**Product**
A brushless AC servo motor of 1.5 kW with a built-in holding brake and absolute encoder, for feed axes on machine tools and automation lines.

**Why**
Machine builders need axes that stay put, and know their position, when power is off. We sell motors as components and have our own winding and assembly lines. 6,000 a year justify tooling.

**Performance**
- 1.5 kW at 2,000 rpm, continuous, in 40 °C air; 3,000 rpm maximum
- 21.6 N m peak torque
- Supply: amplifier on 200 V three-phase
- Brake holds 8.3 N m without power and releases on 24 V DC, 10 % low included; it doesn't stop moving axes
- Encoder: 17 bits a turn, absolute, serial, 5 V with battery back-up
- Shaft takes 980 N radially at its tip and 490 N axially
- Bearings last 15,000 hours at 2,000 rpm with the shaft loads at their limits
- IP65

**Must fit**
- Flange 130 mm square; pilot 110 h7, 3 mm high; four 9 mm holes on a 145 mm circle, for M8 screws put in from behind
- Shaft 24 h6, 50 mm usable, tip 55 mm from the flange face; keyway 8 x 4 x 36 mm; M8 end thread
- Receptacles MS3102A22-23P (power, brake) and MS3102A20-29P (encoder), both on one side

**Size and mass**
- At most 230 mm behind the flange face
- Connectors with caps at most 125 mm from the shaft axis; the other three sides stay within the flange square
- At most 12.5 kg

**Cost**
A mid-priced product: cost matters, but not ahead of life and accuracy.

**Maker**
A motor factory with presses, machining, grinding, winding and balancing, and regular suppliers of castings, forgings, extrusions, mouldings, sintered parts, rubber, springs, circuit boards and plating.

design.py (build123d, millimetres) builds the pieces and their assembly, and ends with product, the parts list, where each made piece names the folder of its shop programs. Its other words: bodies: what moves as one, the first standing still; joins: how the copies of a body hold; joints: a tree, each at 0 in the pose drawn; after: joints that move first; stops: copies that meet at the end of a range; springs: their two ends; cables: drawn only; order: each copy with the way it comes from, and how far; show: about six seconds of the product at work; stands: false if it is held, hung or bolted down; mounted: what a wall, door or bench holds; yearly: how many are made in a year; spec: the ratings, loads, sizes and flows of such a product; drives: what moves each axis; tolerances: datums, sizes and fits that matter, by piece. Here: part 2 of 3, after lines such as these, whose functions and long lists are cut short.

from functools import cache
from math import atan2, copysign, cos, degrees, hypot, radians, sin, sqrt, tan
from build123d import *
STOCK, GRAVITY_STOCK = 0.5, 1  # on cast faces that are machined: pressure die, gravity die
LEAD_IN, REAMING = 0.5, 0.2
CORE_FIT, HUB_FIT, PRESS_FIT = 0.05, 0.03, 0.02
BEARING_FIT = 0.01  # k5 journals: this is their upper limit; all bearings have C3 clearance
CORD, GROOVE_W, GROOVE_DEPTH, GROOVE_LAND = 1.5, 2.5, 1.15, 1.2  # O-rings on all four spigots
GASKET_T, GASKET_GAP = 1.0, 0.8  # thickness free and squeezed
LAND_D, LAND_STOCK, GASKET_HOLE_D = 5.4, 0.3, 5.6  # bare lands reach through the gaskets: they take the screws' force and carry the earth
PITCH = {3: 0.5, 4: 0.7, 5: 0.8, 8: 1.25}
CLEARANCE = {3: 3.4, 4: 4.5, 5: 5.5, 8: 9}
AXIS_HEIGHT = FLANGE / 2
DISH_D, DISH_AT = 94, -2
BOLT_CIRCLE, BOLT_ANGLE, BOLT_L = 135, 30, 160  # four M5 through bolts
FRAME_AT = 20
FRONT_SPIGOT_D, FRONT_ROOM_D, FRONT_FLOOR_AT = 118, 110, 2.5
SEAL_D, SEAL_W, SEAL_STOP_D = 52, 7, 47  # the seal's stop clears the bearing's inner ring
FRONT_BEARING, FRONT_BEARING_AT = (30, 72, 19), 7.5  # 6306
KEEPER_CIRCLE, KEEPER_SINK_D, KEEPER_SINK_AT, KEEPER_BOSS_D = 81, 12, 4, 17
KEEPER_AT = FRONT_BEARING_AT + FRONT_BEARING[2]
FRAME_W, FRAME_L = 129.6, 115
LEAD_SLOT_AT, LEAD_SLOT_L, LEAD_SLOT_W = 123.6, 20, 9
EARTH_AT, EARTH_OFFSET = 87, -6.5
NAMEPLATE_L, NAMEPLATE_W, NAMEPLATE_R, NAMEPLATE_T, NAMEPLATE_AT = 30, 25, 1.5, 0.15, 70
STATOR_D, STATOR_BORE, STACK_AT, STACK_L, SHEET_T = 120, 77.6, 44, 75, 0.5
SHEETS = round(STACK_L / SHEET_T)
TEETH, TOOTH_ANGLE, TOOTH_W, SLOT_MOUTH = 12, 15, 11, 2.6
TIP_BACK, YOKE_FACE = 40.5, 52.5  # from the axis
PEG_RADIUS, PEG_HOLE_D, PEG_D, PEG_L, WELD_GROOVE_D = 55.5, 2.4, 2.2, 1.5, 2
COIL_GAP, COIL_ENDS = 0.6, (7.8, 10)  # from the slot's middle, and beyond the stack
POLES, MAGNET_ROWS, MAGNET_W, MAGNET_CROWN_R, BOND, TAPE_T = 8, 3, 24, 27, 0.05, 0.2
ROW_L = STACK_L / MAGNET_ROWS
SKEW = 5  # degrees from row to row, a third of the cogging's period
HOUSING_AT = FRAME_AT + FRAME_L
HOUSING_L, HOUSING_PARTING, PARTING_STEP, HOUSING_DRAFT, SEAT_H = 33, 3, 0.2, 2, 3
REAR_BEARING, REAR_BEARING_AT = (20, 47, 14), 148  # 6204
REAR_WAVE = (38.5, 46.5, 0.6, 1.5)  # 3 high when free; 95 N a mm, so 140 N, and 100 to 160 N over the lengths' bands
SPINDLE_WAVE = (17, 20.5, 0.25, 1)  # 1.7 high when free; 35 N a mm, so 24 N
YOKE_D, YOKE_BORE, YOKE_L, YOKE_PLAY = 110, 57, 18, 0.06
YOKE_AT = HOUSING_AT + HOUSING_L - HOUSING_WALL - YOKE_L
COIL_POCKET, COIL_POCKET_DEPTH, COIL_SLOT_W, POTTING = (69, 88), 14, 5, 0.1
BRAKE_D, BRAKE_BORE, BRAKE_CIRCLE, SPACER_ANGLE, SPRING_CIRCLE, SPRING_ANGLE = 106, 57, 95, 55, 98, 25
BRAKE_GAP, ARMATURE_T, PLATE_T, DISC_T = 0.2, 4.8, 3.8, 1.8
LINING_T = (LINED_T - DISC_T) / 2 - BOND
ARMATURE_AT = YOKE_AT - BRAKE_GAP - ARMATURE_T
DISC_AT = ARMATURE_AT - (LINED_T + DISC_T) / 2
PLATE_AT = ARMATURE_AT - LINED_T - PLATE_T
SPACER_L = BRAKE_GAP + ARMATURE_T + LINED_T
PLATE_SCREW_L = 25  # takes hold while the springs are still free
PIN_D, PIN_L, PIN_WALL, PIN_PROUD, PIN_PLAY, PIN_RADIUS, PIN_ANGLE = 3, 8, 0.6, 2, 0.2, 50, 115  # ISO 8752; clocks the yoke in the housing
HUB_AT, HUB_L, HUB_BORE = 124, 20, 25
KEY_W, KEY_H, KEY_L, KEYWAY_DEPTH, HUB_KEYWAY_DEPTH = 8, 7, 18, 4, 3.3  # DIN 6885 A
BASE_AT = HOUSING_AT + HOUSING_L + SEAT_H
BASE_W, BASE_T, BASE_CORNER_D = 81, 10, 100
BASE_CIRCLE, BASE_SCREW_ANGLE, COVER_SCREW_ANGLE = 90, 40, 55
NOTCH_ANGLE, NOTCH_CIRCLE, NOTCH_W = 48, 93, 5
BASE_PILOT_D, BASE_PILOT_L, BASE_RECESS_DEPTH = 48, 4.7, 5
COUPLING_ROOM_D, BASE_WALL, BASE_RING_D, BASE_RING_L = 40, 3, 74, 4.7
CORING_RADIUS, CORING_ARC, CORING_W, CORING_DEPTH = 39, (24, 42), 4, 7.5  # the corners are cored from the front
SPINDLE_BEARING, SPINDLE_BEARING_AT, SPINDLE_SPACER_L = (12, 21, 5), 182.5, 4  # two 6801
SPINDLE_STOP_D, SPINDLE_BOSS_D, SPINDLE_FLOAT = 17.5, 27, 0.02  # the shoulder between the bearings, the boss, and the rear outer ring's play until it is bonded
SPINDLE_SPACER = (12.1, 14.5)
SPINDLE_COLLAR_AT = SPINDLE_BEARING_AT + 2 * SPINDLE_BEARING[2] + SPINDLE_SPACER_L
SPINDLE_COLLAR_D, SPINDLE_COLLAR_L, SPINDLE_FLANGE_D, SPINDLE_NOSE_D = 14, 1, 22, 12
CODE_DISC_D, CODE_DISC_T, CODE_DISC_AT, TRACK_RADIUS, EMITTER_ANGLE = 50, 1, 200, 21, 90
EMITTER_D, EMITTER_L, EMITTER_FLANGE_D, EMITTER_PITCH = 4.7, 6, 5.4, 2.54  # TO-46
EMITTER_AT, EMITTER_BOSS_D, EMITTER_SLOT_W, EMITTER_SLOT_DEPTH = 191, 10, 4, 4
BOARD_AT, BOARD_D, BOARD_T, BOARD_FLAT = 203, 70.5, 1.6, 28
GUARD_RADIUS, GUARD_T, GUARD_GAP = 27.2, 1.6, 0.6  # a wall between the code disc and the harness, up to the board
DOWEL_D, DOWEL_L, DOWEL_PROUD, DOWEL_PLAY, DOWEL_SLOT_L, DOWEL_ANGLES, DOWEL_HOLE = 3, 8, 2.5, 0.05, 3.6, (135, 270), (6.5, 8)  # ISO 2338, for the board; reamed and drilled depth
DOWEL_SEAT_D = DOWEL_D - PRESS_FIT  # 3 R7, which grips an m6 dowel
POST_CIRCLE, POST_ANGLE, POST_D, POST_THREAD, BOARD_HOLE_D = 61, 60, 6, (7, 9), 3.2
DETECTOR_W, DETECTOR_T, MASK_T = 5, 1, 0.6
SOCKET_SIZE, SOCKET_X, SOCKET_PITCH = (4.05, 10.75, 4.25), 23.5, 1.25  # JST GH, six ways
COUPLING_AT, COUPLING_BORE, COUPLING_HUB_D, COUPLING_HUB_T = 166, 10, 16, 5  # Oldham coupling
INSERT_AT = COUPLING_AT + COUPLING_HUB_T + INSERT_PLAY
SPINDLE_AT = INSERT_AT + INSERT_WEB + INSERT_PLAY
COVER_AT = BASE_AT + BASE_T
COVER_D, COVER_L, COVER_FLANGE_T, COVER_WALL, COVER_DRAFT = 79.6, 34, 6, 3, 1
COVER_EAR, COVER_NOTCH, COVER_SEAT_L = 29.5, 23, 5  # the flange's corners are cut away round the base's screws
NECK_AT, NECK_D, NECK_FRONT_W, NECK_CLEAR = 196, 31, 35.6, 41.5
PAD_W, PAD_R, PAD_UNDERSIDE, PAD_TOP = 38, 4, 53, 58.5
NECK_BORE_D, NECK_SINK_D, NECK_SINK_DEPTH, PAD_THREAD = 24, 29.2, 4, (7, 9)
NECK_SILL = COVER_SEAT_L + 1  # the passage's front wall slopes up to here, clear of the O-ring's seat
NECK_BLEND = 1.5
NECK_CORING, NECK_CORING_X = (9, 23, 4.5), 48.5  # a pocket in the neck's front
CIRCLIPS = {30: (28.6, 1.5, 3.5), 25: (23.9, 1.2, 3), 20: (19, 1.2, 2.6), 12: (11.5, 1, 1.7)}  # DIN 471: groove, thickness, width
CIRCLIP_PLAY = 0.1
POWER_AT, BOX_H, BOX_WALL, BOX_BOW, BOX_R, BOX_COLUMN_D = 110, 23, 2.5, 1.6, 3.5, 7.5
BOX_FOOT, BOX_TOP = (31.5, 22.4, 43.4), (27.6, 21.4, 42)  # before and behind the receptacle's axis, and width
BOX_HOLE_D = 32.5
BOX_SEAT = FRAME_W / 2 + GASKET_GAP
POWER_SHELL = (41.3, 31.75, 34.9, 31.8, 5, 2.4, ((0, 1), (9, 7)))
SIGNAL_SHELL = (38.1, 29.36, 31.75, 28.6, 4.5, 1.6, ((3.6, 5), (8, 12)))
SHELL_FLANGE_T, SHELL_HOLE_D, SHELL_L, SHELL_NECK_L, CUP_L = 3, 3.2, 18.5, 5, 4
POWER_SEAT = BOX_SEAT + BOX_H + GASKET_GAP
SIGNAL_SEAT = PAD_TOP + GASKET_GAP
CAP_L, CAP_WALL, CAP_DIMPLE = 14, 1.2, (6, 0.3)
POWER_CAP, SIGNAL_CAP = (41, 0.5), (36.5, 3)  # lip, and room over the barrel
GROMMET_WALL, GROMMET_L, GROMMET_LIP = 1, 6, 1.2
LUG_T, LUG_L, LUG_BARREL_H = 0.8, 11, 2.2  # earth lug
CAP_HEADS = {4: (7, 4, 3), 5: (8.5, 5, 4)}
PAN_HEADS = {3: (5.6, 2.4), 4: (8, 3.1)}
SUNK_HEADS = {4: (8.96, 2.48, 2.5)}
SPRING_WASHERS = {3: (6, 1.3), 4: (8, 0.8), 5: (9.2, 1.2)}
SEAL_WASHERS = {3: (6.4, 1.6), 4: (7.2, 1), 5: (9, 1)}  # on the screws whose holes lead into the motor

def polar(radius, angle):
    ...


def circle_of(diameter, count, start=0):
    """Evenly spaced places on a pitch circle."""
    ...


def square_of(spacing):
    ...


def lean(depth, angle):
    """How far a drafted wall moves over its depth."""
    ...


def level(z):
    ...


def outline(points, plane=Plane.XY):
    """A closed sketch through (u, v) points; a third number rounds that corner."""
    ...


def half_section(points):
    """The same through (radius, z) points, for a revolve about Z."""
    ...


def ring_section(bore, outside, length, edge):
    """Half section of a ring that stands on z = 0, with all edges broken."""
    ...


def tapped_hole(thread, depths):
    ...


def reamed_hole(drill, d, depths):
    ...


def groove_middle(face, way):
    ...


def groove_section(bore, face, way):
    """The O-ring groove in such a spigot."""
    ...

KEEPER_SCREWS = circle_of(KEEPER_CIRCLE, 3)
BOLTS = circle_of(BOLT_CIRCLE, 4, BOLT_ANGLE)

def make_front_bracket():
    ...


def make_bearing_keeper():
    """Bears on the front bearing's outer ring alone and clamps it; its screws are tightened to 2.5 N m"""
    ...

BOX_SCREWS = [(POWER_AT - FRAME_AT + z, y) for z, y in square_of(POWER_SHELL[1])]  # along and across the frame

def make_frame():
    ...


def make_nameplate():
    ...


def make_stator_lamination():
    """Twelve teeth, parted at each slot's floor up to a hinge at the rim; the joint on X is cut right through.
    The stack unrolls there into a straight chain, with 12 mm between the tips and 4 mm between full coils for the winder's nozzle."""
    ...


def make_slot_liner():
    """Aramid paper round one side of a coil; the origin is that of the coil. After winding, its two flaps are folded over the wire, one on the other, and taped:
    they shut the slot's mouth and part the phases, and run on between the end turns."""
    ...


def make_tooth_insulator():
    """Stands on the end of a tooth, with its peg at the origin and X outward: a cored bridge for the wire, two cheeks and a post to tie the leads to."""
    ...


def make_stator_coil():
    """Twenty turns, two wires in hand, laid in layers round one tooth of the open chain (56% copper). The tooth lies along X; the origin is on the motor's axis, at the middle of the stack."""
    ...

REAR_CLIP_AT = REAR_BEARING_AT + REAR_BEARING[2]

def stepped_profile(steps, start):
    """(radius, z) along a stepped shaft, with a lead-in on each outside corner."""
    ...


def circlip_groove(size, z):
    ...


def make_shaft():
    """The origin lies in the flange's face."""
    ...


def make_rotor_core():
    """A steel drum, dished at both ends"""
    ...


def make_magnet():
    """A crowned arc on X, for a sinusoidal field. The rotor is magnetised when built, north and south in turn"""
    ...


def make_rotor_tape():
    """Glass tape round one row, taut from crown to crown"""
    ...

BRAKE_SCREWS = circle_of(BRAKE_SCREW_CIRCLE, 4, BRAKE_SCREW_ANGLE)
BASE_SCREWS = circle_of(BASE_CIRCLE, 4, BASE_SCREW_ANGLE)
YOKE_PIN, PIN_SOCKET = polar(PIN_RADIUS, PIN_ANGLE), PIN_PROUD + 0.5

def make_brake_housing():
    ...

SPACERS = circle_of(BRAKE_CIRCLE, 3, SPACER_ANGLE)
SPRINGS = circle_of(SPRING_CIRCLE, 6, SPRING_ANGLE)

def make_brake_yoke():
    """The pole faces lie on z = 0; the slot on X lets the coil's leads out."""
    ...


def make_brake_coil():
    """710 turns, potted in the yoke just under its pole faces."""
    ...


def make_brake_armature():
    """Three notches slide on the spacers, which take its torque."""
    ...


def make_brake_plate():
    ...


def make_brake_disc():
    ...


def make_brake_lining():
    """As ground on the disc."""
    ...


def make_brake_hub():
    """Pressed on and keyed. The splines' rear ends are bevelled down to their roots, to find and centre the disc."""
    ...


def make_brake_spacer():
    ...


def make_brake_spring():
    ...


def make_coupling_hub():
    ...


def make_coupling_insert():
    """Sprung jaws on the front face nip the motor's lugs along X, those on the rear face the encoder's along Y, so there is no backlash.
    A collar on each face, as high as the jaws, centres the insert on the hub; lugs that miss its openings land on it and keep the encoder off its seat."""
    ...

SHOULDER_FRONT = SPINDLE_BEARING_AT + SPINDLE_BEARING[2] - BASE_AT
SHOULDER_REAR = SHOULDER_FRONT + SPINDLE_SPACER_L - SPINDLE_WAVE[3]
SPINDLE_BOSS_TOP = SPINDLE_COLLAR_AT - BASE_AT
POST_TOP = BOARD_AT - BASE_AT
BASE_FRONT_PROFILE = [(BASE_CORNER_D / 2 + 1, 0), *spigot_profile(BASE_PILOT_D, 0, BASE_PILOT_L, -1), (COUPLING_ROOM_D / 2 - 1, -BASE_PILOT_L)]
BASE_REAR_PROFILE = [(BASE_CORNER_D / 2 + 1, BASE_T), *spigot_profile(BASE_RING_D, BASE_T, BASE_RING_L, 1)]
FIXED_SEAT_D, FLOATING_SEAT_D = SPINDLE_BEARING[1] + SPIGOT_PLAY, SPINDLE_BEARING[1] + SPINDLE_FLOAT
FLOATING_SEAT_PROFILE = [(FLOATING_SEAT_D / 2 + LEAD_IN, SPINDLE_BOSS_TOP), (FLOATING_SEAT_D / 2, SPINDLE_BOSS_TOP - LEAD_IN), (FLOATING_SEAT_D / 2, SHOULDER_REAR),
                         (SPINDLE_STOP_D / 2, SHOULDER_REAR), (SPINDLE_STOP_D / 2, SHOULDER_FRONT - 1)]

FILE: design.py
FIXED_SEAT_PROFILE = [(FIXED_SEAT_D / 2 + LEAD_IN, BASE_T), (FIXED_SEAT_D / 2, BASE_T + LEAD_IN), (FIXED_SEAT_D / 2, SHOULDER_FRONT), (SPINDLE_STOP_D / 2 - 1, SHOULDER_FRONT)]
COVER_SCREWS = circle_of(BASE_CIRCLE, 4, COVER_SCREW_ANGLE)
POSTS = circle_of(POST_CIRCLE, 3, POST_ANGLE)
DOWELS = [polar(POST_CIRCLE / 2, angle) for angle in DOWEL_ANGLES]
EMITTER = polar(TRACK_RADIUS, EMITTER_ANGLE)


@cache
def encoder_base_casting():
    """Parted at the plate's rear face. The coupling's room is cored from the front, the trough round it from the rear."""
    pilot, room, ring, boss = BASE_PILOT_D / 2 + STOCK, COUPLING_ROOM_D / 2, BASE_RING_D / 2 + STOCK, SPINDLE_BOSS_D / 2
    seat, stop, mouth = SPINDLE_BEARING[1] / 2 - STOCK, SPINDLE_STOP_D / 2 - STOCK, -BASE_PILOT_L - STOCK
    ring_top, roof, trough = BASE_T + BASE_RING_L, BASE_T + BASE_WALL, BASE_RING_D / 2 - BASE_WALL
    with BuildPart() as casting:
        with BuildSketch(level(BASE_T + STOCK)) as plate:
            Rectangle(BASE_W, BASE_W)
            Circle(BASE_CORNER_D / 2, mode=Mode.INTERSECT)
            fillet(plate.vertices(), 2)
        extrude(amount=-BASE_T - 2 * STOCK, taper=1)
        with BuildSketch(level(BASE_T + STOCK)):
            with PolarLocations(NOTCH_CIRCLE / 2 + NOTCH_W, 4, NOTCH_ANGLE):
                SlotCenterToCenter(2 * NOTCH_W, NOTCH_W - 0.4)
        extrude(amount=-BASE_T - 2 * STOCK, taper=-1, mode=Mode.SUBTRACT)
        revolve(half_section([(0, mouth), (pilot - 0.1, mouth), (pilot + 0.1, 0), (ring + 0.1, BASE_T), (ring - 0.1, ring_top), (trough, ring_top), (trough, SPINDLE_BOSS_TOP), (0, SPINDLE_BOSS_TOP)]), Axis.Z)
        revolve(half_section([(boss, SPINDLE_BOSS_TOP), (boss + 0.5, roof, 1), (room + BASE_WALL, roof, 2), (room + BASE_WALL + 0.4, BASE_WALL + 1, 1.5), (trough - 0.4, BASE_WALL + 1, 1.5),
                              (trough, ring_top), (trough, SPINDLE_BOSS_TOP)]), Axis.Z, mode=Mode.SUBTRACT)
        with BuildSketch(level(-STOCK)):
            for k in range(4):
                SlotArc(CenterArc((0, 0), CORING_RADIUS, CORING_ARC[0] + 90 * k, CORING_ARC[1], mode=Mode.PRIVATE), CORING_W)
        extrude(amount=CORING_DEPTH + STOCK, dir=(0, 0, 1), taper=3, mode=Mode.SUBTRACT)
        with BuildSketch(level(POST_TOP + STOCK)):
            with Locations(POSTS + DOWELS):
                Circle(POST_D / 2)
        extrude(amount=BASE_WALL - POST_TOP - STOCK, taper=-1.5)
        with BuildSketch(level(POST_TOP - GUARD_GAP)):
            SlotArc(ThreePointArc(POSTS[-1], (GUARD_RADIUS, 0), POSTS[0], mode=Mode.PRIVATE), GUARD_T)
        extrude(amount=POST_TOP - GUARD_GAP - BASE_WALL, dir=(0, 0, -1), taper=-1.5)
        with BuildSketch(level(BASE_WALL)):
            with Locations([Location((x, y), degrees(atan2(y, x))) for x, y in POSTS + DOWELS]):
                Rectangle(trough + 1 - POST_CIRCLE / 2, POST_D + 0.5, align=(Align.MIN, Align.CENTER))
        extrude(amount=ring_top - BASE_WALL, taper=2)
        with BuildSketch(level(BASE_WALL)):
            with PolarLocations(TRACK_RADIUS - EMITTER_BOSS_D / 2, 1, EMITTER_ANGLE):
                SlotCenterToCenter(EMITTER_BOSS_D, EMITTER_BOSS_D)
        extrude(amount=SPINDLE_BOSS_TOP - BASE_WALL, taper=2)
        revolve(half_section([(0, mouth), (room + 0.3, mouth), (room - 0.3, BASE_T, 1.5), (seat + 0.2, BASE_T), (seat - 0.2, SHOULDER_FRONT - STOCK), (stop - 0.1, SHOULDER_FRONT - STOCK),
                              (stop + 0.1, SHOULDER_REAR + STOCK), (seat - 0.2, SHOULDER_REAR + STOCK), (seat + 0.2, SPINDLE_BOSS_TOP), (0, SPINDLE_BOSS_TOP)]), Axis.Z, mode=Mode.SUBTRACT)
    return casting.part


def make_encoder_base():
    rim, before, behind = BASE_CORNER_D / 2 + 1, -BASE_PILOT_L - 2, POST_TOP + 2
    with BuildPart() as base:
        add(encoder_base_casting())
        revolve(half_section([*BASE_FRONT_PROFILE, (BASE_FRONT_PROFILE[-1][0], before), (rim, before)]), Axis.Z, mode=Mode.SUBTRACT)
        revolve(half_section([*BASE_REAR_PROFILE, (BASE_REAR_PROFILE[-1][0], POST_TOP), (0, POST_TOP), (0, behind), (rim, behind)]), Axis.Z, mode=Mode.SUBTRACT)
        for seat in (FLOATING_SEAT_PROFILE, FIXED_SEAT_PROFILE):
            revolve(half_section([(0, seat[0][1]), *seat, (0, seat[-1][1])]), Axis.Z, mode=Mode.SUBTRACT)
        revolve(groove_section(BASE_PILOT_D, 0, -1), Axis.Z, mode=Mode.SUBTRACT)
        revolve(groove_section(BASE_RING_D, BASE_T, 1), Axis.Z, mode=Mode.SUBTRACT)
        with Locations(BASE_SCREWS):
            Hole(CLEARANCE[4] / 2)
        with Locations(COVER_SCREWS):
            Hole(3 / 2)
        with Locations(level(POST_TOP)), Locations(POSTS):
            add(tapped_hole(3, POST_THREAD), mode=Mode.SUBTRACT)
        with Locations(level(POST_TOP)), Locations(DOWELS):
            add(reamed_hole(DOWEL_D - REAMING, DOWEL_SEAT_D, DOWEL_HOLE), mode=Mode.SUBTRACT)
        with BuildSketch(Plane(origin=(*EMITTER, EMITTER_AT - BASE_AT), x_dir=(*polar(1, EMITTER_ANGLE), 0))):
            Circle(EMITTER_FLANGE_D / 2 + BOND)
        extrude(amount=EMITTER_L, mode=Mode.SUBTRACT)
        with BuildSketch(Plane(origin=(*EMITTER, EMITTER_AT - BASE_AT - EMITTER_SLOT_DEPTH), x_dir=(*polar(1, EMITTER_ANGLE), 0))):
            with Locations((EMITTER_BOSS_D / 4, 0)):
                SlotCenterToCenter(EMITTER_BOSS_D / 2, EMITTER_SLOT_W)
        extrude(amount=EMITTER_L + EMITTER_SLOT_DEPTH, mode=Mode.SUBTRACT)
    return base.part


# Spindle, from the coupling: diameter, and where that step ends.
SPINDLE_STEPS = [(d, z - SPINDLE_AT) for d, z in [(COUPLING_BORE + PRESS_FIT, SPINDLE_AT + COUPLING_HUB_T), (SPINDLE_BEARING[0] + BEARING_FIT, SPINDLE_COLLAR_AT),
                                                  (SPINDLE_COLLAR_D, SPINDLE_COLLAR_AT + SPINDLE_COLLAR_L), (SPINDLE_FLANGE_D, CODE_DISC_AT), (SPINDLE_NOSE_D - 2 * BOND, CODE_DISC_AT + CODE_DISC_T + LEAD_IN)]]
SPINDLE_GROOVE = SPINDLE_BEARING_AT - SPINDLE_AT - CIRCLIPS[12][1] - CIRCLIP_PLAY


def make_encoder_spindle():
    """Carries the code disc on its flange"""
    with BuildPart() as spindle:
        revolve(half_section([(0, 0), *stepped_profile(SPINDLE_STEPS, 0), (0, SPINDLE_STEPS[-1][1])]), Axis.Z)
        revolve(circlip_groove(SPINDLE_BEARING[0], SPINDLE_GROOVE), Axis.Z, mode=Mode.SUBTRACT)
    return spindle.part


def make_bearing_spacer():
    """Between the inner rings of the encoder's bearings: the front one is pressed home against it"""
    with BuildPart() as spacer:
        revolve(ring_section(*SPINDLE_SPACER, SPINDLE_SPACER_L, 0.2), Axis.Z)
    return spacer.part


def make_code_disc():
    """Chrome tracks on glass"""
    with BuildPart() as disc:
        with BuildSketch():
            Circle(CODE_DISC_D / 2)
            Circle(SPINDLE_NOSE_D / 2, mode=Mode.SUBTRACT)
        extrude(amount=CODE_DISC_T)
    return disc.part


def make_emitter():
    """Infrared diode with a lens, in a TO-46 can"""
    with BuildPart() as emitter:
        revolve(half_section([(0, 0), (EMITTER_FLANGE_D / 2, 0), (EMITTER_FLANGE_D / 2, 0.5), (EMITTER_D / 2, 0.5), (EMITTER_D / 2, EMITTER_L, 1.8), (0, EMITTER_L)]), Axis.Z)
    return emitter.part


def make_square_chip(thickness):
    """The photo detector, and the glass mask that is bonded on it"""
    with BuildPart() as chip:
        Box(DETECTOR_W, DETECTOR_W, thickness, align=(Align.CENTER, Align.CENTER, Align.MIN))
    return chip.part


EMITTER_PADS = [(EMITTER[0] + side * EMITTER_PITCH / 2, CODE_DISC_D / 2 + 5) for side in (-1, 1)]
DOWEL_SLOT_ANGLE = sum(DOWEL_ANGLES) / 2 - 90  # along the line between the dowels


def make_encoder_board():
    """A lid on the code disc's room, with a flat that lets the harness down into the neck outside the guard; a hole and a slot take the dowels"""
    with BuildPart() as board:
        with BuildSketch():
            Circle(BOARD_D / 2)
            with Locations((BOARD_FLAT, 0)):
                Rectangle(BOARD_D, BOARD_D, align=(Align.MIN, Align.CENTER), mode=Mode.SUBTRACT)
            with Locations(POSTS):
                Circle(BOARD_HOLE_D / 2, mode=Mode.SUBTRACT)
            with Locations(DOWELS[0]):
                Circle((DOWEL_D + DOWEL_PLAY) / 2, mode=Mode.SUBTRACT)
            with Locations(DOWELS[1]):
                SlotOverall(DOWEL_SLOT_L, DOWEL_D + DOWEL_PLAY, rotation=DOWEL_SLOT_ANGLE, mode=Mode.SUBTRACT)
        extrude(amount=BOARD_T)
    return board.part


def plug_section(play):
    """The harness plug's cross section with its key."""
    with BuildSketch(Plane.YZ) as sketch:
        with Locations((0, SOCKET_SIZE[2] / 2 - 0.3)):
            Rectangle(SOCKET_SIZE[1] - 2 + play, SOCKET_SIZE[2] - 2 + play)
        with Locations((2, SOCKET_SIZE[2] / 2)):
            Rectangle(1.5 + play, SOCKET_SIZE[2] - 1.5 + play)
    return sketch.sketch


def make_harness_socket():
    """Side entry, open toward X"""
    with BuildPart() as socket:
        Box(*SOCKET_SIZE, align=(Align.CENTER, Align.CENTER, Align.MIN))
        extrude(plug_section(0).moved(Pos(-1, 0, 0)), SOCKET_SIZE[0], dir=(1, 0, 0), mode=Mode.SUBTRACT)
    return socket.part


def make_harness_plug():
    """Six crimp contacts in a keyed housing"""
    with BuildPart() as plug:
        extrude(plug_section(PRESS_FIT), SOCKET_SIZE[0] + 1.5, dir=(1, 0, 0))
    return plug.part


# ================================================================ encoder cover; its origin lies in the face that meets the base
NECK_Z = NECK_AT - COVER_AT
PAD_SCREWS = [(NECK_Z + z, y) for z, y in square_of(SIGNAL_SHELL[1])]  # along and across the cover


def cover_flange_outline():
    """Four ears, one for each screw, as (x, y, corner radius)."""
    half, points = BASE_W / 2, []
    corner = [(half, COVER_NOTCH, 1.5), (COVER_EAR - 2, COVER_NOTCH), (COVER_EAR - 2, COVER_EAR - 2), (COVER_EAR, COVER_EAR + 2, 2), (COVER_EAR, half, 2.5)]
    for _ in range(4):
        points += corner
        corner = [(-p[1], p[0], *p[2:]) for p in corner]
    return points


def cover_room():
    r, depth = BASE_RING_D / 2 - STOCK, COVER_L - COVER_WALL
    return half_section([(0, -STOCK), (r + 0.1, -STOCK), (r - 0.6, depth, 1.5), (0, depth)])


def neck_core():
    """The neck's passage, down from the top of the pad as cast."""
    sink, bore, floor = NECK_SINK_D / 2, NECK_BORE_D / 2, -STOCK - NECK_SINK_DEPTH
    top, seat, mouth = PAD_TOP + STOCK, BASE_RING_D / 2, NECK_Z - bore - 0.4
    rise = (NECK_SILL - mouth) / (top + floor - 1 - seat)
    with BuildPart() as core:
        section = half_section([(0, 0), (sink + 0.3, 0), (sink, floor), (bore + 0.4, floor - 1), (bore - 0.4, -PAD_TOP / 2), (0, -PAD_TOP / 2)])
        revolve(section.moved(Location(Plane(origin=(top, 0, NECK_Z), x_dir=(0, 0, 1), z_dir=(1, 0, 0)))), Axis((0, 0, NECK_Z), (1, 0, 0)))
        extrude(outline([(0, mouth), (top + floor - 2, mouth), (top + floor - 2, mouth + rise), (0, NECK_SILL + rise * seat)], Plane.XZ), bore + 1, both=True, mode=Mode.SUBTRACT)
    return core.part


@cache
def encoder_cover_casting():
    """Parted at the flange's face; a slide forms the pad and the neck's passage."""
    front, rear, half = NECK_Z - PAD_W / 2, NECK_Z + PAD_W / 2, PAD_W / 2
    slope, neck = lean(PAD_W, COVER_DRAFT), NECK_FRONT_W / 2
    with BuildPart() as casting:
        revolve(half_section([(0, 0), (COVER_D / 2, 0), (COVER_D / 2 - lean(COVER_L, COVER_DRAFT), COVER_L, 1.5), (0, COVER_L)]), Axis.Z)
        extrude(outline(cover_flange_outline()), COVER_FLANGE_T, taper=COVER_DRAFT)
        with BuildSketch():
            add(outline(cover_flange_outline()))
            Circle(COVER_D / 2)
        extrude(amount=-STOCK)
        with BuildPart():
            with BuildSketch(Plane.YZ.offset(BASE_RING_D / 2 - 8)) as section:
                with BuildLine():
                    tangent = polar(NECK_D / 2, 8)
                    Polyline((-tangent[0], NECK_Z + tangent[1]), (-neck, 0), (-neck + 0.2, front), (neck - 0.2, front), (neck, 0), (tangent[0], NECK_Z + tangent[1]))
                    ThreePointArc((tangent[0], NECK_Z + tangent[1]), (0, NECK_Z + NECK_D / 2), (-tangent[0], NECK_Z + tangent[1]))
                make_face()
                fillet(vertices().group_by(Axis.Y)[0], PAD_R - 0.5)
            extrude(amount=PAD_UNDERSIDE + 10 - BASE_RING_D / 2, dir=(1, 0, 0))
            extrude(outline([(0, 0), (NECK_CLEAR, 0), (NECK_CLEAR + 0.2, front), (0, front)], Plane.XZ), PAD_W, both=True, mode=Mode.SUBTRACT)
        fillet([e for e in casting.edges(Select.NEW) if e.center().Z > COVER_FLANGE_T + NECK_BLEND], NECK_BLEND)
        with BuildPart():
            pad = [(half + slope / 2, 0), (half - slope / 2, rear, PAD_R), (slope / 2 - half, rear, PAD_R), (-half - slope / 2, 0), (0.1 - half - slope / 2, front, PAD_R - 0.5), (half + slope / 2 - 0.1, front, PAD_R - 0.5)]
            extrude(outline(pad, Plane.YZ.offset(PAD_UNDERSIDE - 1)), PAD_TOP + STOCK - PAD_UNDERSIDE + 1, dir=(1, 0, 0))
            underside = [(PAD_UNDERSIDE - slope / 2, 0), (PAD_UNDERSIDE + slope / 2, rear), (0, rear), (0, front), (PAD_UNDERSIDE - slope / 2 + 0.1, front)]
            extrude(outline(underside, Plane.XZ), PAD_W, both=True, mode=Mode.SUBTRACT)
        with BuildPart() as blend:
            extrude(section.sketch, PAD_UNDERSIDE + 10 - BASE_RING_D / 2, dir=(1, 0, 0))
            extrude(outline([(PAD_UNDERSIDE - 1.5 * slope, -rear), (PAD_TOP, -rear), (PAD_TOP, rear), (PAD_UNDERSIDE + slope / 2, rear)], Plane.XZ), PAD_W, both=True)
            fillet(blend.edges(Select.NEW), NECK_BLEND)
            extrude(outline(pad[:4], Plane.YZ.offset(PAD_UNDERSIDE - 2 * NECK_BLEND)), 3 * NECK_BLEND, dir=(1, 0, 0), mode=Mode.INTERSECT)
        with BuildSketch(Plane.YZ.offset(PAD_TOP + STOCK)):
            with Locations([(y, z) for z, y in PAD_SCREWS]):
                Circle(LAND_D / 2 + LAND_STOCK)
        extrude(amount=GASKET_GAP, taper=3)
        with BuildSketch(level(front)):
            with Locations((NECK_CORING_X, 0)):
                RectangleRounded(*NECK_CORING[:2], 1.5)
        extrude(amount=NECK_CORING[2], taper=3, mode=Mode.SUBTRACT)
        revolve(cover_room(), Axis.Z, mode=Mode.SUBTRACT)
        add(neck_core(), mode=Mode.SUBTRACT)
    return casting.part


def make_encoder_cover():
    seat = BASE_RING_D / 2
    with BuildPart() as cover:
        add(encoder_cover_casting())
        with BuildSketch():
            Rectangle(BASE_W + 1, BASE_W + 1)
        extrude(amount=-2 * STOCK, mode=Mode.SUBTRACT)
        revolve(half_section([(0, 0), (seat + LEAD_IN, 0), (seat, LEAD_IN), (seat, COVER_SEAT_L), (0, COVER_SEAT_L)]), Axis.Z, mode=Mode.SUBTRACT)
        with Locations(level(COVER_FLANGE_T)), Locations(COVER_SCREWS):
            Hole(CLEARANCE[3] / 2, COVER_FLANGE_T)
        with BuildSketch(Plane.YZ.offset(PAD_TOP)):
            with Locations((0, NECK_Z)):
                Rectangle(2 * PAD_W, 2 * PAD_W)
            with Locations([(y, z) for z, y in PAD_SCREWS]):
                Circle(LAND_D / 2, mode=Mode.SUBTRACT)
        extrude(amount=GASKET_GAP + STOCK, mode=Mode.SUBTRACT)
        split(bisect_by=Plane.YZ.offset(SIGNAL_SEAT), keep=Keep.BOTTOM)
        with Locations(Plane.YZ.offset(SIGNAL_SEAT)), Locations([(y, z) for z, y in PAD_SCREWS]):
            add(tapped_hole(3, PAD_THREAD), mode=Mode.SUBTRACT)
    return cover.part


# ================================================================ connectors; Z is the receptacle's axis, X points to the encoder
POWER_SCREWS = square_of(POWER_SHELL[1])


def box_outline(z, inset=0.0):
    """The connector box's section at that height; its front wall is bowed."""
    before, behind, width = (a + (b - a) * z / BOX_H for a, b in zip(BOX_FOOT, BOX_TOP))
    front, rear, half = inset - before, behind - inset, width / 2 - inset
    with BuildSketch(level(z)) as sketch:
        with BuildLine():
            Polyline((front, -half), (rear, -half), (rear, half), (front, half))
            ThreePointArc((front, half), (front - BOX_BOW, 0), (front, -half))
        make_face()
        fillet(sketch.vertices(), BOX_R - inset / 2)
    return sketch.sketch


@cache
def connector_box_casting():
    """Parted at its open foot."""
    roof = BOX_H - BOX_WALL
    with BuildPart() as casting:
        loft([box_outline(-STOCK), box_outline(BOX_H)], ruled=True)
        fillet(casting.edges().group_by(Axis.Z)[-1], 0.8)
        with BuildPart(mode=Mode.SUBTRACT):
            loft([box_outline(-STOCK, BOX_WALL), box_outline(roof, BOX_WALL)], ruled=True)
            with BuildSketch(level(roof)):
                for x, y in POWER_SCREWS:
                    length = BOX_COLUMN_D * (2 if x > 0 else 1)
                    with Locations((x + (length - BOX_COLUMN_D) / 2, y + copysign(BOX_COLUMN_D / 2, y))):
                        RectangleRounded(length, 2 * BOX_COLUMN_D, BOX_COLUMN_D / 2 - 0.5)
            extrude(amount=-roof - STOCK, taper=1.5, mode=Mode.SUBTRACT)
        with BuildSketch(level(roof)):
            Circle(BOX_HOLE_D / 2 + 0.2)
        extrude(amount=BOX_WALL, taper=4, mode=Mode.SUBTRACT)
        for z, way, stock in ((BOX_H, 1, 0), (-STOCK, -1, LAND_STOCK)):
            with BuildSketch(level(z)):
                with Locations(POWER_SCREWS):
                    Circle(LAND_D / 2 + stock)
            extrude(amount=way * GASKET_GAP, taper=3)
    return casting.part


def make_connector_box():
    with BuildPart() as box:
        add(connector_box_casting())
        with BuildSketch():
            Rectangle(3 * BOX_FOOT[0], 2 * BOX_FOOT[2])
            with Locations(POWER_SCREWS):
                Circle(LAND_D / 2, mode=Mode.SUBTRACT)
        extrude(amount=-GASKET_GAP - STOCK, mode=Mode.SUBTRACT)
        split(bisect_by=level(-GASKET_GAP), keep=Keep.TOP)
        with Locations(POWER_SCREWS):
            Hole(CLEARANCE[3] / 2)
    return box.part


def box_gasket_window():
    """The opening in the box's gasket as (x, y, corner radius): it leaves a pad under each column."""
    front, rear, half = BOX_WALL + 0.7 - BOX_FOOT[0], BOX_FOOT[1] - 3.1, BOX_FOOT[2] / 2 - 3.1
    pad = POWER_SHELL[1] / 2 - GASKET_HOLE_D / 2 - 2
    side = [(front, pad, 1), (-pad, pad, 1), (-pad, half, 1), (pad, half, 1), (pad, pad, 1), (rear, pad, 1)]
    return side + [(x, -y, r) for x, y, r in side[::-1]]


def make_box_gasket():
    with BuildPart() as gasket:
        extrude(box_outline(0), GASKET_T)
        extrude(outline(box_gasket_window()), GASKET_T, dir=(0, 0, 1), mode=Mode.SUBTRACT)
        with Locations(POWER_SCREWS):
            Hole(GASKET_HOLE_D / 2)
    return gasket.part


def gasket_bore(shell):
    return shell[3] + 0.4


def make_receptacle_gasket(shell):
    flange, spacing = shell[:2]
    with BuildPart() as gasket:
        with BuildSketch():
            RectangleRounded(flange, flange, PAD_R)
            Circle(gasket_bore(shell) / 2, mode=Mode.SUBTRACT)
            with Locations(square_of(spacing)):
                Circle(GASKET_HOLE_D / 2, mode=Mode.SUBTRACT)
        extrude(amount=GASKET_T)
    return gasket.part


def contacts(shell):
    return [place for radius, count in shell[6] for place in circle_of(2 * radius, count)]


def make_receptacle(shell):
    """MIL-DTL-5015 box receptacle on z = 0: keyed barrel with pins above, solder cups below."""
    flange, spacing, thread, rear, rear_l, pin, _ = shell
    top, bore = SHELL_FLANGE_T + SHELL_L, thread / 2 - 2.5
    with BuildPart() as receptacle:
        with BuildSketch():
            RectangleRounded(flange, flange, PAD_R)
            with Locations(square_of(spacing)):
                Circle(SHELL_HOLE_D / 2, mode=Mode.SUBTRACT)
        extrude(amount=SHELL_FLANGE_T)
        neck = SHELL_FLANGE_T + SHELL_NECK_L
        revolve(half_section([(0, -rear_l), (rear / 2 - LEAD_IN, -rear_l), (rear / 2, LEAD_IN - rear_l), (rear / 2, SHELL_FLANGE_T), (thread / 2 - 0.8, SHELL_FLANGE_T), (thread / 2 - 0.8, neck - 0.8),
                              (thread / 2, neck), (thread / 2, top - 0.8), (thread / 2 - 0.8, top), (bore, top), (bore, neck), (0, neck)]), Axis.Z)
        with BuildSketch(level(neck)):
            with Locations(contacts(shell)):
                Circle(pin / 2)
            with Locations((bore, 0)):
                Rectangle(2.4, 2.3)
        extrude(amount=SHELL_L - SHELL_NECK_L - 3)
        with BuildSketch(level(-rear_l)):
            with Locations(contacts(shell)):
                Circle(0.7 * pin)
        extrude(amount=-CUP_L)
    return receptacle.part


def make_dust_cap(shell, lip, room):
    """Pushed over the receptacle's thread up to a ledge; the origin lies on the barrel's end."""
    r, top = shell[2] / 2 - 0.02, room + CAP_WALL
    mouth, (dimple, sunk) = top - CAP_L, CAP_DIMPLE
    with BuildPart() as cap:
        revolve(half_section([(0, room), (r - 1.5, room), (r - 1.5, 0), (r, 0), (r, mouth + LEAD_IN), (r + LEAD_IN, mouth), (r + CAP_WALL, mouth), (r + CAP_WALL + 0.2, room),
                              (lip / 2, room, 0.4), (lip / 2, top, 0.6), (dimple / 2, top), (dimple / 2 - sunk, top - sunk), (0, top - sunk)]), Axis.Z)
    return cap.part


def make_lead_grommet():
    """Lines the opening in the frame"""
    with BuildPart() as grommet:
        with BuildSketch():
            SlotOverall(LEAD_SLOT_L + 2 * GROMMET_LIP, LEAD_SLOT_W + 2 * GROMMET_LIP, rotation=90)
        extrude(amount=GROMMET_LIP)
        with BuildSketch():
            SlotOverall(LEAD_SLOT_L + 0.2, LEAD_SLOT_W + 0.2, rotation=90)
        extrude(amount=-GROMMET_L)
        with BuildSketch():
            SlotOverall(LEAD_SLOT_L - 2 * GROMMET_WALL, LEAD_SLOT_W - 2 * GROMMET_WALL, rotation=90)
        extrude(amount=GROMMET_L, both=True, mode=Mode.SUBTRACT)
    return grommet.part


def make_earth_lug():
    """M4 ring terminal with its crimp barrel along X"""
    with BuildPart() as lug:
        with BuildSketch():
            Circle(4)
            Rectangle(LUG_L, 4, align=(Align.MIN, Align.CENTER))
            Circle(4.3 / 2, mode=Mode.SUBTRACT)
        extrude(amount=LUG_T)
        with Locations((LUG_L - 2.5, 0, LUG_BARREL_H)):
            Cylinder(2, 5, rotation=(0, 90, 0))
    return lug.part

# ================================================================ standard parts
def ball_track(bearing, play=0.0):
    """Half section of the room that the balls sweep."""
    bore, outside, width = bearing
    with BuildSketch(Plane.XZ) as sketch:
        with Locations(((bore + outside) / 4, width / 2)):
            Circle(0.14 * (outside - bore) + play)
    return sketch.sketch


def make_inner_ring(bearing):
    bore, outside, width = bearing
    with BuildPart() as ring:
        revolve(ring_section(bore, bore + 0.32 * (outside - bore), width, width / 16), Axis.Z)
        revolve(ball_track(bearing, 0.02), Axis.Z, mode=Mode.SUBTRACT)
    return ring.part


def make_outer_ring(bearing):
    """With its balls and shields."""
    bore, outside, width = bearing
    inner, land, r, edge = (bore + 0.32 * (outside - bore)) / 2 + 0.02, (bore + 0.7 * (outside - bore)) / 2, outside / 2, width / 16
    side = [(inner, 0.3), (land, 0.3), (land, 0), (r - edge, 0), (r, edge)]
    with BuildPart() as ring:
        revolve(half_section(side + [(x, width - z) for x, z in side[::-1]]), Axis.Z)
        revolve(ball_track(bearing), Axis.Z)
    return ring.part


def make_circlip(size):
    groove, thickness, width = CIRCLIPS[size]
    with BuildPart() as clip:
        with BuildSketch():
            with Locations((width / 5, 0)):
                Circle(groove / 2 + 0.8 * width)
            with Locations([polar(groove / 2 + 0.55 * width, 180 + way * 150 * width / groove / 1.6) for way in (-1, 1)]):
                Circle(0.7 * width)
                Circle(0.28 * width, mode=Mode.SUBTRACT)
            Circle(groove / 2, mode=Mode.SUBTRACT)
            Rectangle(size, width / 3, align=(Align.MAX, Align.CENTER), mode=Mode.SUBTRACT)
        extrude(amount=thickness)
    return clip.part


def make_wave_washer(wave):
    """Three waves. Drawn 0.1 higher on each side than the gap that it sits in, though it is higher still when free"""
    bore, outside, thickness, gap = wave
    rise, middle = (gap + 0.2 - thickness) / 2, (bore + outside) / 4
    with BuildPart() as washer:
        for half_wave in range(6):
            for angle in range(60 * half_wave, 60 * half_wave + 61, 10):
                place = Plane(origin=(*polar(middle, angle), rise * cos(radians(3 * angle))), x_dir=(*polar(1, angle), 0), z_dir=(*polar(1, angle + 90), 0))
                with BuildSketch(place):
                    Rectangle((outside - bore) / 2, thickness)
            loft()
    return washer.part


def make_oil_seal():
    """Steel case in nitrile, closed side out, with a dust lip and a sprung sealing lip."""
    r, big = FRONT_BEARING[0] / 2, SEAL_D / 2
    with BuildPart() as seal:
        revolve(half_section([(r - 0.05, 0.3), (r + 2, 0.8), (r + 2.6, 0), (big - 0.4, 0), (big + 0.02, 0.4), (big + 0.02, SEAL_W - 0.6), (big - 0.6, SEAL_W), (big - 1.8, SEAL_W), (big - 1.8, 1.8), (r + 2.4, 1.8),
                              (r + 2.8, SEAL_W - 1), (r + 0.9, SEAL_W - 1), (r - 0.15, SEAL_W - 2.2), (r + 1.1, 1.8)]), Axis.Z)
    return seal.part


def make_o_ring(bore):
    """For a spigot in that bore."""
    with BuildPart() as ring:
        Torus((bore - CORD) / 2, CORD / 2)
    return ring.part


def make_key():
    with BuildPart() as key:
        with BuildSketch():
            SlotOverall(KEY_L, KEY_W)
        extrude(amount=KEY_H)
        chamfer(key.edges().group_by(Axis.Z)[0] + key.edges().group_by(Axis.Z)[-1], 0.4)
    return key.part


def make_spring_pin():
    """As it sits in its hole, with the slot toward X."""
    with BuildPart() as pin:
        revolve(ring_section(PIN_D - 2 * PIN_WALL, PIN_D + PRESS_FIT, PIN_L, 0.2), Axis.Z)
        Box(PIN_D, PIN_WALL / 2, PIN_L, align=(Align.MIN, Align.CENTER, Align.MIN), mode=Mode.SUBTRACT)
    return pin.part


def make_dowel():
    with BuildPart() as dowel:
        Cylinder(DOWEL_D / 2, DOWEL_L, align=(Align.CENTER, Align.CENTER, Align.MIN))
        chamfer(dowel.edges().filter_by(GeomType.CIRCLE), 0.3)
    return dowel.part


def shank(d, length):
    return [(0, -length), (0.38 * d, -length), (d / 2, 0.12 * d - length), (d / 2, 0)]


def washer_rim(washer):
    """Edge of a captive washer on z = 0, and its thickness."""
    outside, thick = washer
    return [(outside / 2, 0), (outside / 2, thick - 0.2), (outside / 2 - 0.5, thick)], thick


def make_cap_screw(d, length, washers=None):
    """ISO 4762, with or without a captive washer; the face that bears lies on z = 0."""
    head, high, socket = CAP_HEADS[d]
    rim, z = washer_rim(washers[d]) if washers else ([], 0)
    with BuildPart() as screw:
        revolve(half_section([*shank(d, length - z), *rim, (head / 2, z), (head / 2, z + 0.9 * high), (head / 2 - 0.1 * high, z + high), (0, z + high)]), Axis.Z)
        with BuildSketch(level(z + high)):
            RegularPolygon(socket / 2, 6, major_radius=False)
        extrude(amount=-0.55 * high, mode=Mode.SUBTRACT)
    return screw.part


def make_sunk_screw(d, length):
    """ISO 10642; the top of its head lies on z = 0."""
    head, high, socket = SUNK_HEADS[d]
    with BuildPart() as screw:
        revolve(half_section([*shank(d, length)[:-1], (d / 2, -high), (head / 2, 0), (0, 0)]), Axis.Z)
        with BuildSketch():
            RegularPolygon(socket / 2, 6, major_radius=False)
        extrude(amount=-0.6 * high, mode=Mode.SUBTRACT)
    return screw.part


def make_pan_screw(d, length, washers):
    """ISO 7045 with a captive washer; the face that bears lies on z = 0."""
    head, high = PAN_HEADS[d]
    rim, z = washer_rim(washers[d])
    with BuildPart() as screw:
        revolve(half_section([*shank(d, length - z), *rim, (head / 2, z + 0.2), (head / 2, z + high, 0.55 * high), (0, z + high)]), Axis.Z)
        with BuildSketch(level(z + high)):
            Rectangle(0.55 * head, 0.13 * head)
            Rectangle(0.13 * head, 0.55 * head)
        extrude(amount=-0.55 * high, mode=Mode.SUBTRACT)
    return screw.part


MOTOR = Location(Plane(origin=(0, 0, AXIS_HEIGHT), x_dir=(0, 1, 0), z_dir=(1, 0, 0)))
FACING_FRONT = Rot(180, 0, 0)


def at(station, place=(0, 0), turn=0):
    return MOTOR * Pos(*place, station) * Rot(0, 0, turn)


def on_top(station, height, across=0):
    """On the connectors' side, with Z pointing away from the shaft."""
    return MOTOR * Location(Plane(origin=(height, across, station), x_dir=(0, 0, 1), z_dir=(1, 0, 0)))


TOOTH_ANGLES = [TOOTH_ANGLE + 360 * k / TEETH for k in range(TEETH)]
STACK_END_AT = STACK_AT + STACK_L
ROWS = [(STACK_AT + row * ROW_L, (row - 1) * SKEW) for row in range(MAGNET_ROWS)]
BOARD_TOP_AT = BOARD_AT + BOARD_T
GASKET_SINK = (GASKET_T - GASKET_GAP) / 2
SPINDLE_BEARINGS_AT = (SPINDLE_BEARING_AT, SPINDLE_COLLAR_AT - SPINDLE_BEARING[2])

if __name__ == "__main__":
    lamination, liner, insulator, coil, magnet = make_stator_lamination(), make_slot_liner(), make_tooth_insulator(), make_stator_coil(), make_magnet()
    lining, spacer, spring, coupling_hub = make_brake_lining(), make_brake_spacer(), make_brake_spring(), make_coupling_hub()
    small_inner, small_outer = make_inner_ring(SPINDLE_BEARING), make_outer_ring(SPINDLE_BEARING)
    tape, dowel = make_rotor_tape(), make_dowel()
    bolt, base_screw, plate_screw = make_cap_screw(5, BOLT_L, SPRING_WASHERS), make_cap_screw(4, 16), make_sunk_screw(4, PLATE_SCREW_L)
    keeper_screw, brake_screw, box_screw = make_cap_screw(5, 30, SEAL_WASHERS), make_cap_screw(4, 16, SEAL_WASHERS), make_pan_screw(3, 35, SEAL_WASHERS)
    board_screw, pad_screw, cover_screw = (make_pan_screw(3, length, SPRING_WASHERS) for length in (8, 10, 14))
    assembly = Compound(children=[
        at(0) * make_front_bracket(),  # Front bracket-1
        at(FRAME_AT) * make_frame(),  # Frame-1
        at(HOUSING_AT) * make_brake_housing(),  # Brake housing-1
        *[at(HOUSING_AT + HOUSING_L, p) * bolt for p in BOLTS],  # Through bolt
        at(groove_middle(FRAME_AT, 1)) * make_o_ring(FRONT_SPIGOT_D),  # Front O-ring-1
        at(groove_middle(HOUSING_AT, -1)) * make_o_ring(STATOR_D),  # Rear O-ring-1
        Location((NAMEPLATE_AT, 0, AXIS_HEIGHT - FRAME_W / 2 - NAMEPLATE_T)) * make_nameplate(),  # Nameplate-1
        *[at(STACK_AT + k * SHEET_T) * lamination for k in range(SHEETS)],  # Stator lamination
        *[at(STACK_AT + STACK_L / 2, turn=a) * side * liner for side in (Location(), FACING_FRONT) for a in TOOTH_ANGLES],  # Slot liner
        *[at(STACK_AT, polar(PEG_RADIUS, a), a) * FACING_FRONT * insulator for a in TOOTH_ANGLES],  # Tooth insulator
        *[at(STACK_END_AT, polar(PEG_RADIUS, a), a) * insulator for a in TOOTH_ANGLES],  # Tooth insulator
        *[at(STACK_AT + STACK_L / 2, turn=a) * coil for a in TOOTH_ANGLES],  # Stator coil
        at(0) * make_shaft(),  # Shaft-1
        at(STACK_AT) * make_rotor_core(),  # Rotor core-1
        *[at(z, turn=skew + 360 * k / POLES) * magnet for z, skew in ROWS for k in range(POLES)],  # Rotor magnet
        *[at(z, turn=skew) * tape for z, skew in ROWS],  # Rotor tape
        at(DISH_AT) * make_oil_seal(),  # Oil seal-1
        at(FRONT_BEARING_AT) * make_inner_ring(FRONT_BEARING),  # Front bearing inner ring-1
        at(FRONT_BEARING_AT) * make_outer_ring(FRONT_BEARING),  # Front bearing outer ring-1
        at(FRONT_BEARING_AT - CIRCLIPS[30][1]) * make_circlip(30),  # Front circlip-1
        at(KEEPER_AT) * make_bearing_keeper(),  # Bearing keeper-1
        *[at(KEEPER_SINK_AT, p) * FACING_FRONT * keeper_screw for p in KEEPER_SCREWS],  # Keeper screw
        at(REAR_BEARING_AT) * make_inner_ring(REAR_BEARING),  # Rear bearing inner ring-1
        at(REAR_BEARING_AT) * make_outer_ring(REAR_BEARING),  # Rear bearing outer ring-1
        at(REAR_CLIP_AT) * make_circlip(20),  # Rear circlip-1
        at(REAR_CLIP_AT + REAR_WAVE[3] / 2) * make_wave_washer(REAR_WAVE),  # Wave washer-1
        on_top(HUB_AT + HUB_L / 2, KEYWAY_DEPTH - HUB_BORE / 2) * FACING_FRONT * make_key(),  # Hub key-1
        at(HUB_AT) * make_brake_hub(),  # Brake hub-1
        at(HUB_AT + HUB_L) * make_circlip(25),  # Hub circlip-1
        at(YOKE_AT) * make_brake_yoke(),  # Brake yoke-1
        at(YOKE_AT + YOKE_L + PIN_PROUD - PIN_L, YOKE_PIN) * make_spring_pin(),  # Yoke pin-1
        at(YOKE_AT + 1) * make_brake_coil(),  # Brake coil-1
        *[at(YOKE_AT - BRAKE_GAP, p) * spring for p in SPRINGS],  # Brake spring
        *[at(YOKE_AT - SPACER_L, p) * spacer for p in SPACERS],  # Brake spacer
        at(ARMATURE_AT) * make_brake_armature(),  # Brake armature-1
        at(DISC_AT) * make_brake_disc(),  # Brake disc-1
        *[at(z) * lining for z in (DISC_AT - BOND - LINING_T, DISC_AT + DISC_T + BOND)],  # Brake lining
        at(PLATE_AT) * make_brake_plate(),  # Brake plate-1
        *[at(PLATE_AT, p) * FACING_FRONT * plate_screw for p in SPACERS],  # Brake plate screw
        *[at(BASE_AT, p) * brake_screw for p in BRAKE_SCREWS],  # Brake screw
        at(COUPLING_AT) * coupling_hub,  # Coupling hub-1
        at(INSERT_AT) * make_coupling_insert(),  # Coupling insert-1
        at(SPINDLE_AT, turn=90) * coupling_hub,  # Coupling hub-2
        at(BASE_AT) * make_encoder_base(),  # Encoder base-1
        *[at(COVER_AT, p) * base_screw for p in BASE_SCREWS],  # Encoder base screw
        at(groove_middle(BASE_AT, -1)) * make_o_ring(BASE_PILOT_D),  # Base O-ring-1
        at(groove_middle(COVER_AT, 1)) * make_o_ring(BASE_RING_D),  # Cover O-ring-1
        at(SPINDLE_AT) * make_encoder_spindle(),  # Encoder spindle-1
        *[at(z) * small_inner for z in SPINDLE_BEARINGS_AT],  # Encoder bearing inner ring
        *[at(z) * small_outer for z in SPINDLE_BEARINGS_AT],  # Encoder bearing outer ring
        at(SPINDLE_BEARING_AT + SPINDLE_BEARING[2]) * make_bearing_spacer(),  # Bearing spacer-1
        at(BASE_AT + SHOULDER_REAR + SPINDLE_WAVE[3] / 2) * make_wave_washer(SPINDLE_WAVE),  # Encoder wave washer-1
        at(SPINDLE_BEARING_AT - CIRCLIPS[12][1]) * make_circlip(12),  # Spindle circlip-1
        at(CODE_DISC_AT) * make_code_disc(),  # Code disc-1
        at(EMITTER_AT, EMITTER) * make_emitter(),  # Encoder emitter-1
        *[at(BOARD_AT + DOWEL_PROUD - DOWEL_L, p) * dowel for p in DOWELS],  # Board dowel
        at(BOARD_AT) * make_encoder_board(),  # Encoder board-1
        at(BOARD_AT - DETECTOR_T, EMITTER) * make_square_chip(DETECTOR_T),  # Photo detector-1
        at(BOARD_AT - DETECTOR_T - MASK_T, EMITTER) * make_square_chip(MASK_T),  # Detector mask-1
        at(BOARD_TOP_AT, (SOCKET_X, 0)) * make_harness_socket(),  # Harness socket-1
        at(BOARD_TOP_AT, (SOCKET_X - 1, 0)) * make_harness_plug(),  # Harness plug-1
        *[at(BOARD_TOP_AT, p) * board_screw for p in POSTS],  # Board screw
        at(COVER_AT) * make_encoder_cover(),  # Encoder cover-1
        *[at(COVER_AT + COVER_FLANGE_T, p) * cover_screw for p in COVER_SCREWS],  # Cover screw
        on_top(NECK_AT, PAD_TOP - GASKET_SINK) * make_receptacle_gasket(SIGNAL_SHELL),  # Encoder receptacle gasket-1
        on_top(NECK_AT, SIGNAL_SEAT) * make_receptacle(SIGNAL_SHELL),  # Encoder receptacle-1
        *[on_top(COVER_AT + z, SIGNAL_SEAT + SHELL_FLANGE_T, y) * pad_screw for z, y in PAD_SCREWS],  # Encoder receptacle screw
        on_top(NECK_AT, SIGNAL_SEAT + SHELL_FLANGE_T + SHELL_L) * make_dust_cap(SIGNAL_SHELL, *SIGNAL_CAP),  # Encoder dust cap-1
        on_top(LEAD_SLOT_AT, FRAME_W / 2) * make_lead_grommet(),  # Lead grommet-1
        on_top(EARTH_AT, FRAME_W / 2, EARTH_OFFSET) * make_earth_lug(),  # Earth lug-1
        on_top(EARTH_AT, FRAME_W / 2 + LUG_T, EARTH_OFFSET) * make_pan_screw(4, 6, SPRING_WASHERS),  # Earth screw-1
        on_top(POWER_AT, FRAME_W / 2 - GASKET_SINK) * make_box_gasket(),  # Box gasket-1
        on_top(POWER_AT, BOX_SEAT) * make_connector_box(),  # Connector box-1
        on_top(POWER_AT, BOX_SEAT + BOX_H - GASKET_SINK) * make_receptacle_gasket(POWER_SHELL),  # Power receptacle gasket-1
        on_top(POWER_AT, POWER_SEAT) * make_receptacle(POWER_SHELL),  # Power receptacle-1
        *[on_top(FRAME_AT + z, POWER_SEAT + SHELL_FLANGE_T, y) * box_screw for z, y in BOX_SCREWS],  # Box screw
        on_top(POWER_AT, POWER_SEAT + SHELL_FLANGE_T + SHELL_L) * make_dust_cap(POWER_SHELL, *POWER_CAP),  # Power dust cap-1
    ])


# ================================================================ product
BACK, FRONT, UP, DOWN = [1, 0, 0], [-1, 0, 0], [0, 1, 0], [0, -1, 0]  # toward the encoder, the shaft's tip, the connectors, and away from them


def copies(name, count, first=1):
    return [f"{name}-{k}" for k in range(first, first + count)]


def spot(x, y, station):
    """A place given across the motor's axis and by its station, in the product's frame."""
    return [station, x, AXIS_HEIGHT + y]


def made(folder, material, finish):
    return {"folder": folder, "material": material, "finish": finish}


def bought(name, material, finish, grams=None, **more):
    return {"bought": name, "material": material, "finish": finish, **({"grams": grams} if grams else {}), **more}


def screw(name, d, length, finish, washers=None):
    shank_l = length - (washers[d][1] if washers else 0)
    return bought(name, "steel", finish, threads=[{"male": True, "d": d, "pitch": PITCH[d], "from": [0, 0, 0], "to": [0, 0, -shank_l]}])


def put(names, way=None, travel=40, **more):
    return {"put": [names] if isinstance(names, str) else names, **({"from": way, "travel": travel} if way else {}), **more}


def fit(d, z, band):
    """A round seat, by a point on its skin, with the band that it is held to."""
    return {"at": [0, d / 2, z], "size": band, "ra": 1.6}


def face(d, z, band):
    """A flat face, by a point on it at that diameter, and how far it may lie off its place, each way."""
    return {"at": [0, d / 2, z], "place": band}


def drawing(datums, *features):
    """datums: the face that the piece seats on, and its register, each as diameter and z."""
    return {"general": GENERAL, "datums": [[0, d / 2, z] for d, z in datums], "features": list(features)}


def wire(d, finish, *points):
    """Each point: across the axis (x, y), station, and the heading there in the same order."""
    return {"d": d, "finish": finish, "through": [["stator", spot(*p[:3]), [p[5], p[3], p[4]]] for p in points]}


def round_shaft(radius, station, start, end):
    """Points on an arc round the shaft, from one angle to another."""
    steps, way = round(abs(end - start) / 15), 1 if end > start else -1
    return [(*polar(radius, a), station, *polar(way, a + 90), 0) for a in [start + (end - start) * k / steps for k in range(steps)] + [end]]


def pigtail(radii, heights, angles):
    """Points on a spiral round the power receptacle's axis, each size from start to end: slack to lift the receptacle and solder it."""
    steps, points = round((angles[0] - angles[1]) / 40), []
    for k in range(steps + 1):
        radius, height, angle = (a + (b - a) * k / steps for a, b in (radii, heights, angles))
        (c, s), run, out = polar(1, angle), radius * radians(angles[0] - angles[1]), radii[1] - radii[0]
        points.append((height, -radius * s, POWER_AT + radius * c, (heights[1] - heights[0]) / run, c - s * out / run, s + c * out / run))
    return points


def cup(shell, station, seat, number):
    """The end of a receptacle's solder cup, with the wire heading into it."""
    along, across = contacts(shell)[number]
    return seat - shell[4] - CUP_L, -across, station + along, 1, 0, 0


def crown(radius, d):
    """The station of a wire that lies on a coil's rear end."""
    return STACK_END_AT + COIL_ENDS[0] + (radius - TIP_BACK) / (YOKE_FACE - TIP_BACK) * (COIL_ENDS[1] - COIL_ENDS[0]) + d / 2


def phase_lead(finish, coil, shift, number, radii, angles):
    """From the shoulder of the phase's first coil through the notch between two insulators' cheeks, clear of the brake plate;
    then round behind the stack, out through the grommet and by a pigtail to its cup."""
    side, lane = 1 if coil > 0 else -1, LEAD_SLOT_AT + shift
    notch = [(*polar(radius, coil - side * turn), STACK_END_AT + height, *polar(1, coil - side * (turn + slant)), -fall) for radius, turn, height, slant, fall in LEAD_WAY]
    behind = round_shaft(LEAD_RADIUS, lane, coil - side * 34.5, side * 10.5)
    return wire(PHASE_WIRE, finish, *notch, *behind, (FRAME_W / 2 - 0.8, side * 4.5, lane, 1, 0, 0), *pigtail(radii, PIGTAIL, angles), cup(POWER_SHELL, POWER_AT, POWER_SEAT, number))


def link(finish, radius, start, end):
    """A sleeved length of the winding's wire that lies on the coils' rear ends, from the crown of one coil to that of another."""
    inset = copysign(3, end - start)
    return wire(LINK_WIRE, finish, *round_shaft(radius, crown(radius, LINK_WIRE), start + inset, end - inset))


def earth_lead():
    """Along the frame under the other leads, and up inside their turns."""
    floor, radii = FRAME_W / 2 + PHASE_WIRE / 2 + 0.1, (EARTH_RADIUS, EARTH_RADIUS)
    return wire(PHASE_WIRE, "green plastic", (FRAME_W / 2 + LUG_BARREL_H, EARTH_OFFSET, EARTH_AT + LUG_L, 0, 0, 1), *pigtail(radii, (floor + 0.3, EARTH_RISE[0]), (90, -20)),
                *pigtail(radii, EARTH_RISE, EARTH_TURN), cup(POWER_SHELL, POWER_AT, POWER_SEAT, 4))


def brake_lead(side, number, radii, top, angles):
    """Out of the yoke's slot, forward round the armature, through the grommet, and by a pigtail to its cup."""
    y, lane, start, low = side * 0.8, BRAKE_D / 2 + 1.8, YOKE_AT + 6, FRAME_W / 2 + 4.6
    return wire(BRAKE_WIRE, "yellow plastic", (COIL_POCKET[1] / 2 - POTTING, y, start, 1, 0, 0), (lane - 5, y, start, 1, 0, 0), (lane, y, start - 5, 0, 0, -1), (lane, y, LEAD_SLOT_AT + 7, 0, 0, -1),
                (lane + 5, y, LEAD_SLOT_AT + 2, 1, 0, 0), (low - 4, y, LEAD_SLOT_AT + 2, 1, 0, 0), (low, y, LEAD_SLOT_AT - 2, 0, 0, -1), *pigtail(radii, (low, top), angles), cup(POWER_SHELL, POWER_AT, POWER_SEAT, number))


def harness_wire(way, finish, number):
    """One lap over the board, so that the cover lifts clear of the plug; then down past the board's flat, outside the guard, into the neck."""
    y, plug_end, low = (way - 2.5) * SOCKET_PITCH, SOCKET_X + SOCKET_SIZE[0] + 0.5, BOARD_TOP_AT + SOCKET_SIZE[2] / 2 - 0.3
    bend = 5 - y / 2
    return wire(SIGNAL_WIRE, finish, (plug_end, y, low, 1, 0, 0), (plug_end + bend, y + bend, low + 1, 0, 1, 0.3), *round_shaft(HARNESS_RADIUS - y, HARNESS_AT, 45, 315),
                (BOARD_FLAT + 3, y - 6, BOARD_AT, 0.2, 0.5, -1), (NECK_CLEAR - 2, y, NECK_AT + 1, 1, 0, -0.2), cup(SIGNAL_SHELL, NECK_AT, SIGNAL_SEAT, number))


def emitter_lead(side, finish):
    """Down from the can, out through the slot, and up past the code disc to its pad."""
    (x, y), bend = EMITTER_PADS[side > 0], EMITTER_SLOT_DEPTH - 1
    return wire(0.8, finish, (x, EMITTER[1], EMITTER_AT, 0, 0, -1), (x, EMITTER[1] + bend, EMITTER_AT - bend, 0, 1, 0), (x, y - bend, EMITTER_AT - bend, 0, 1, 0), (x, y, EMITTER_AT, 0, 0, 1), (x, y, BOARD_AT, 0, 0, 1))
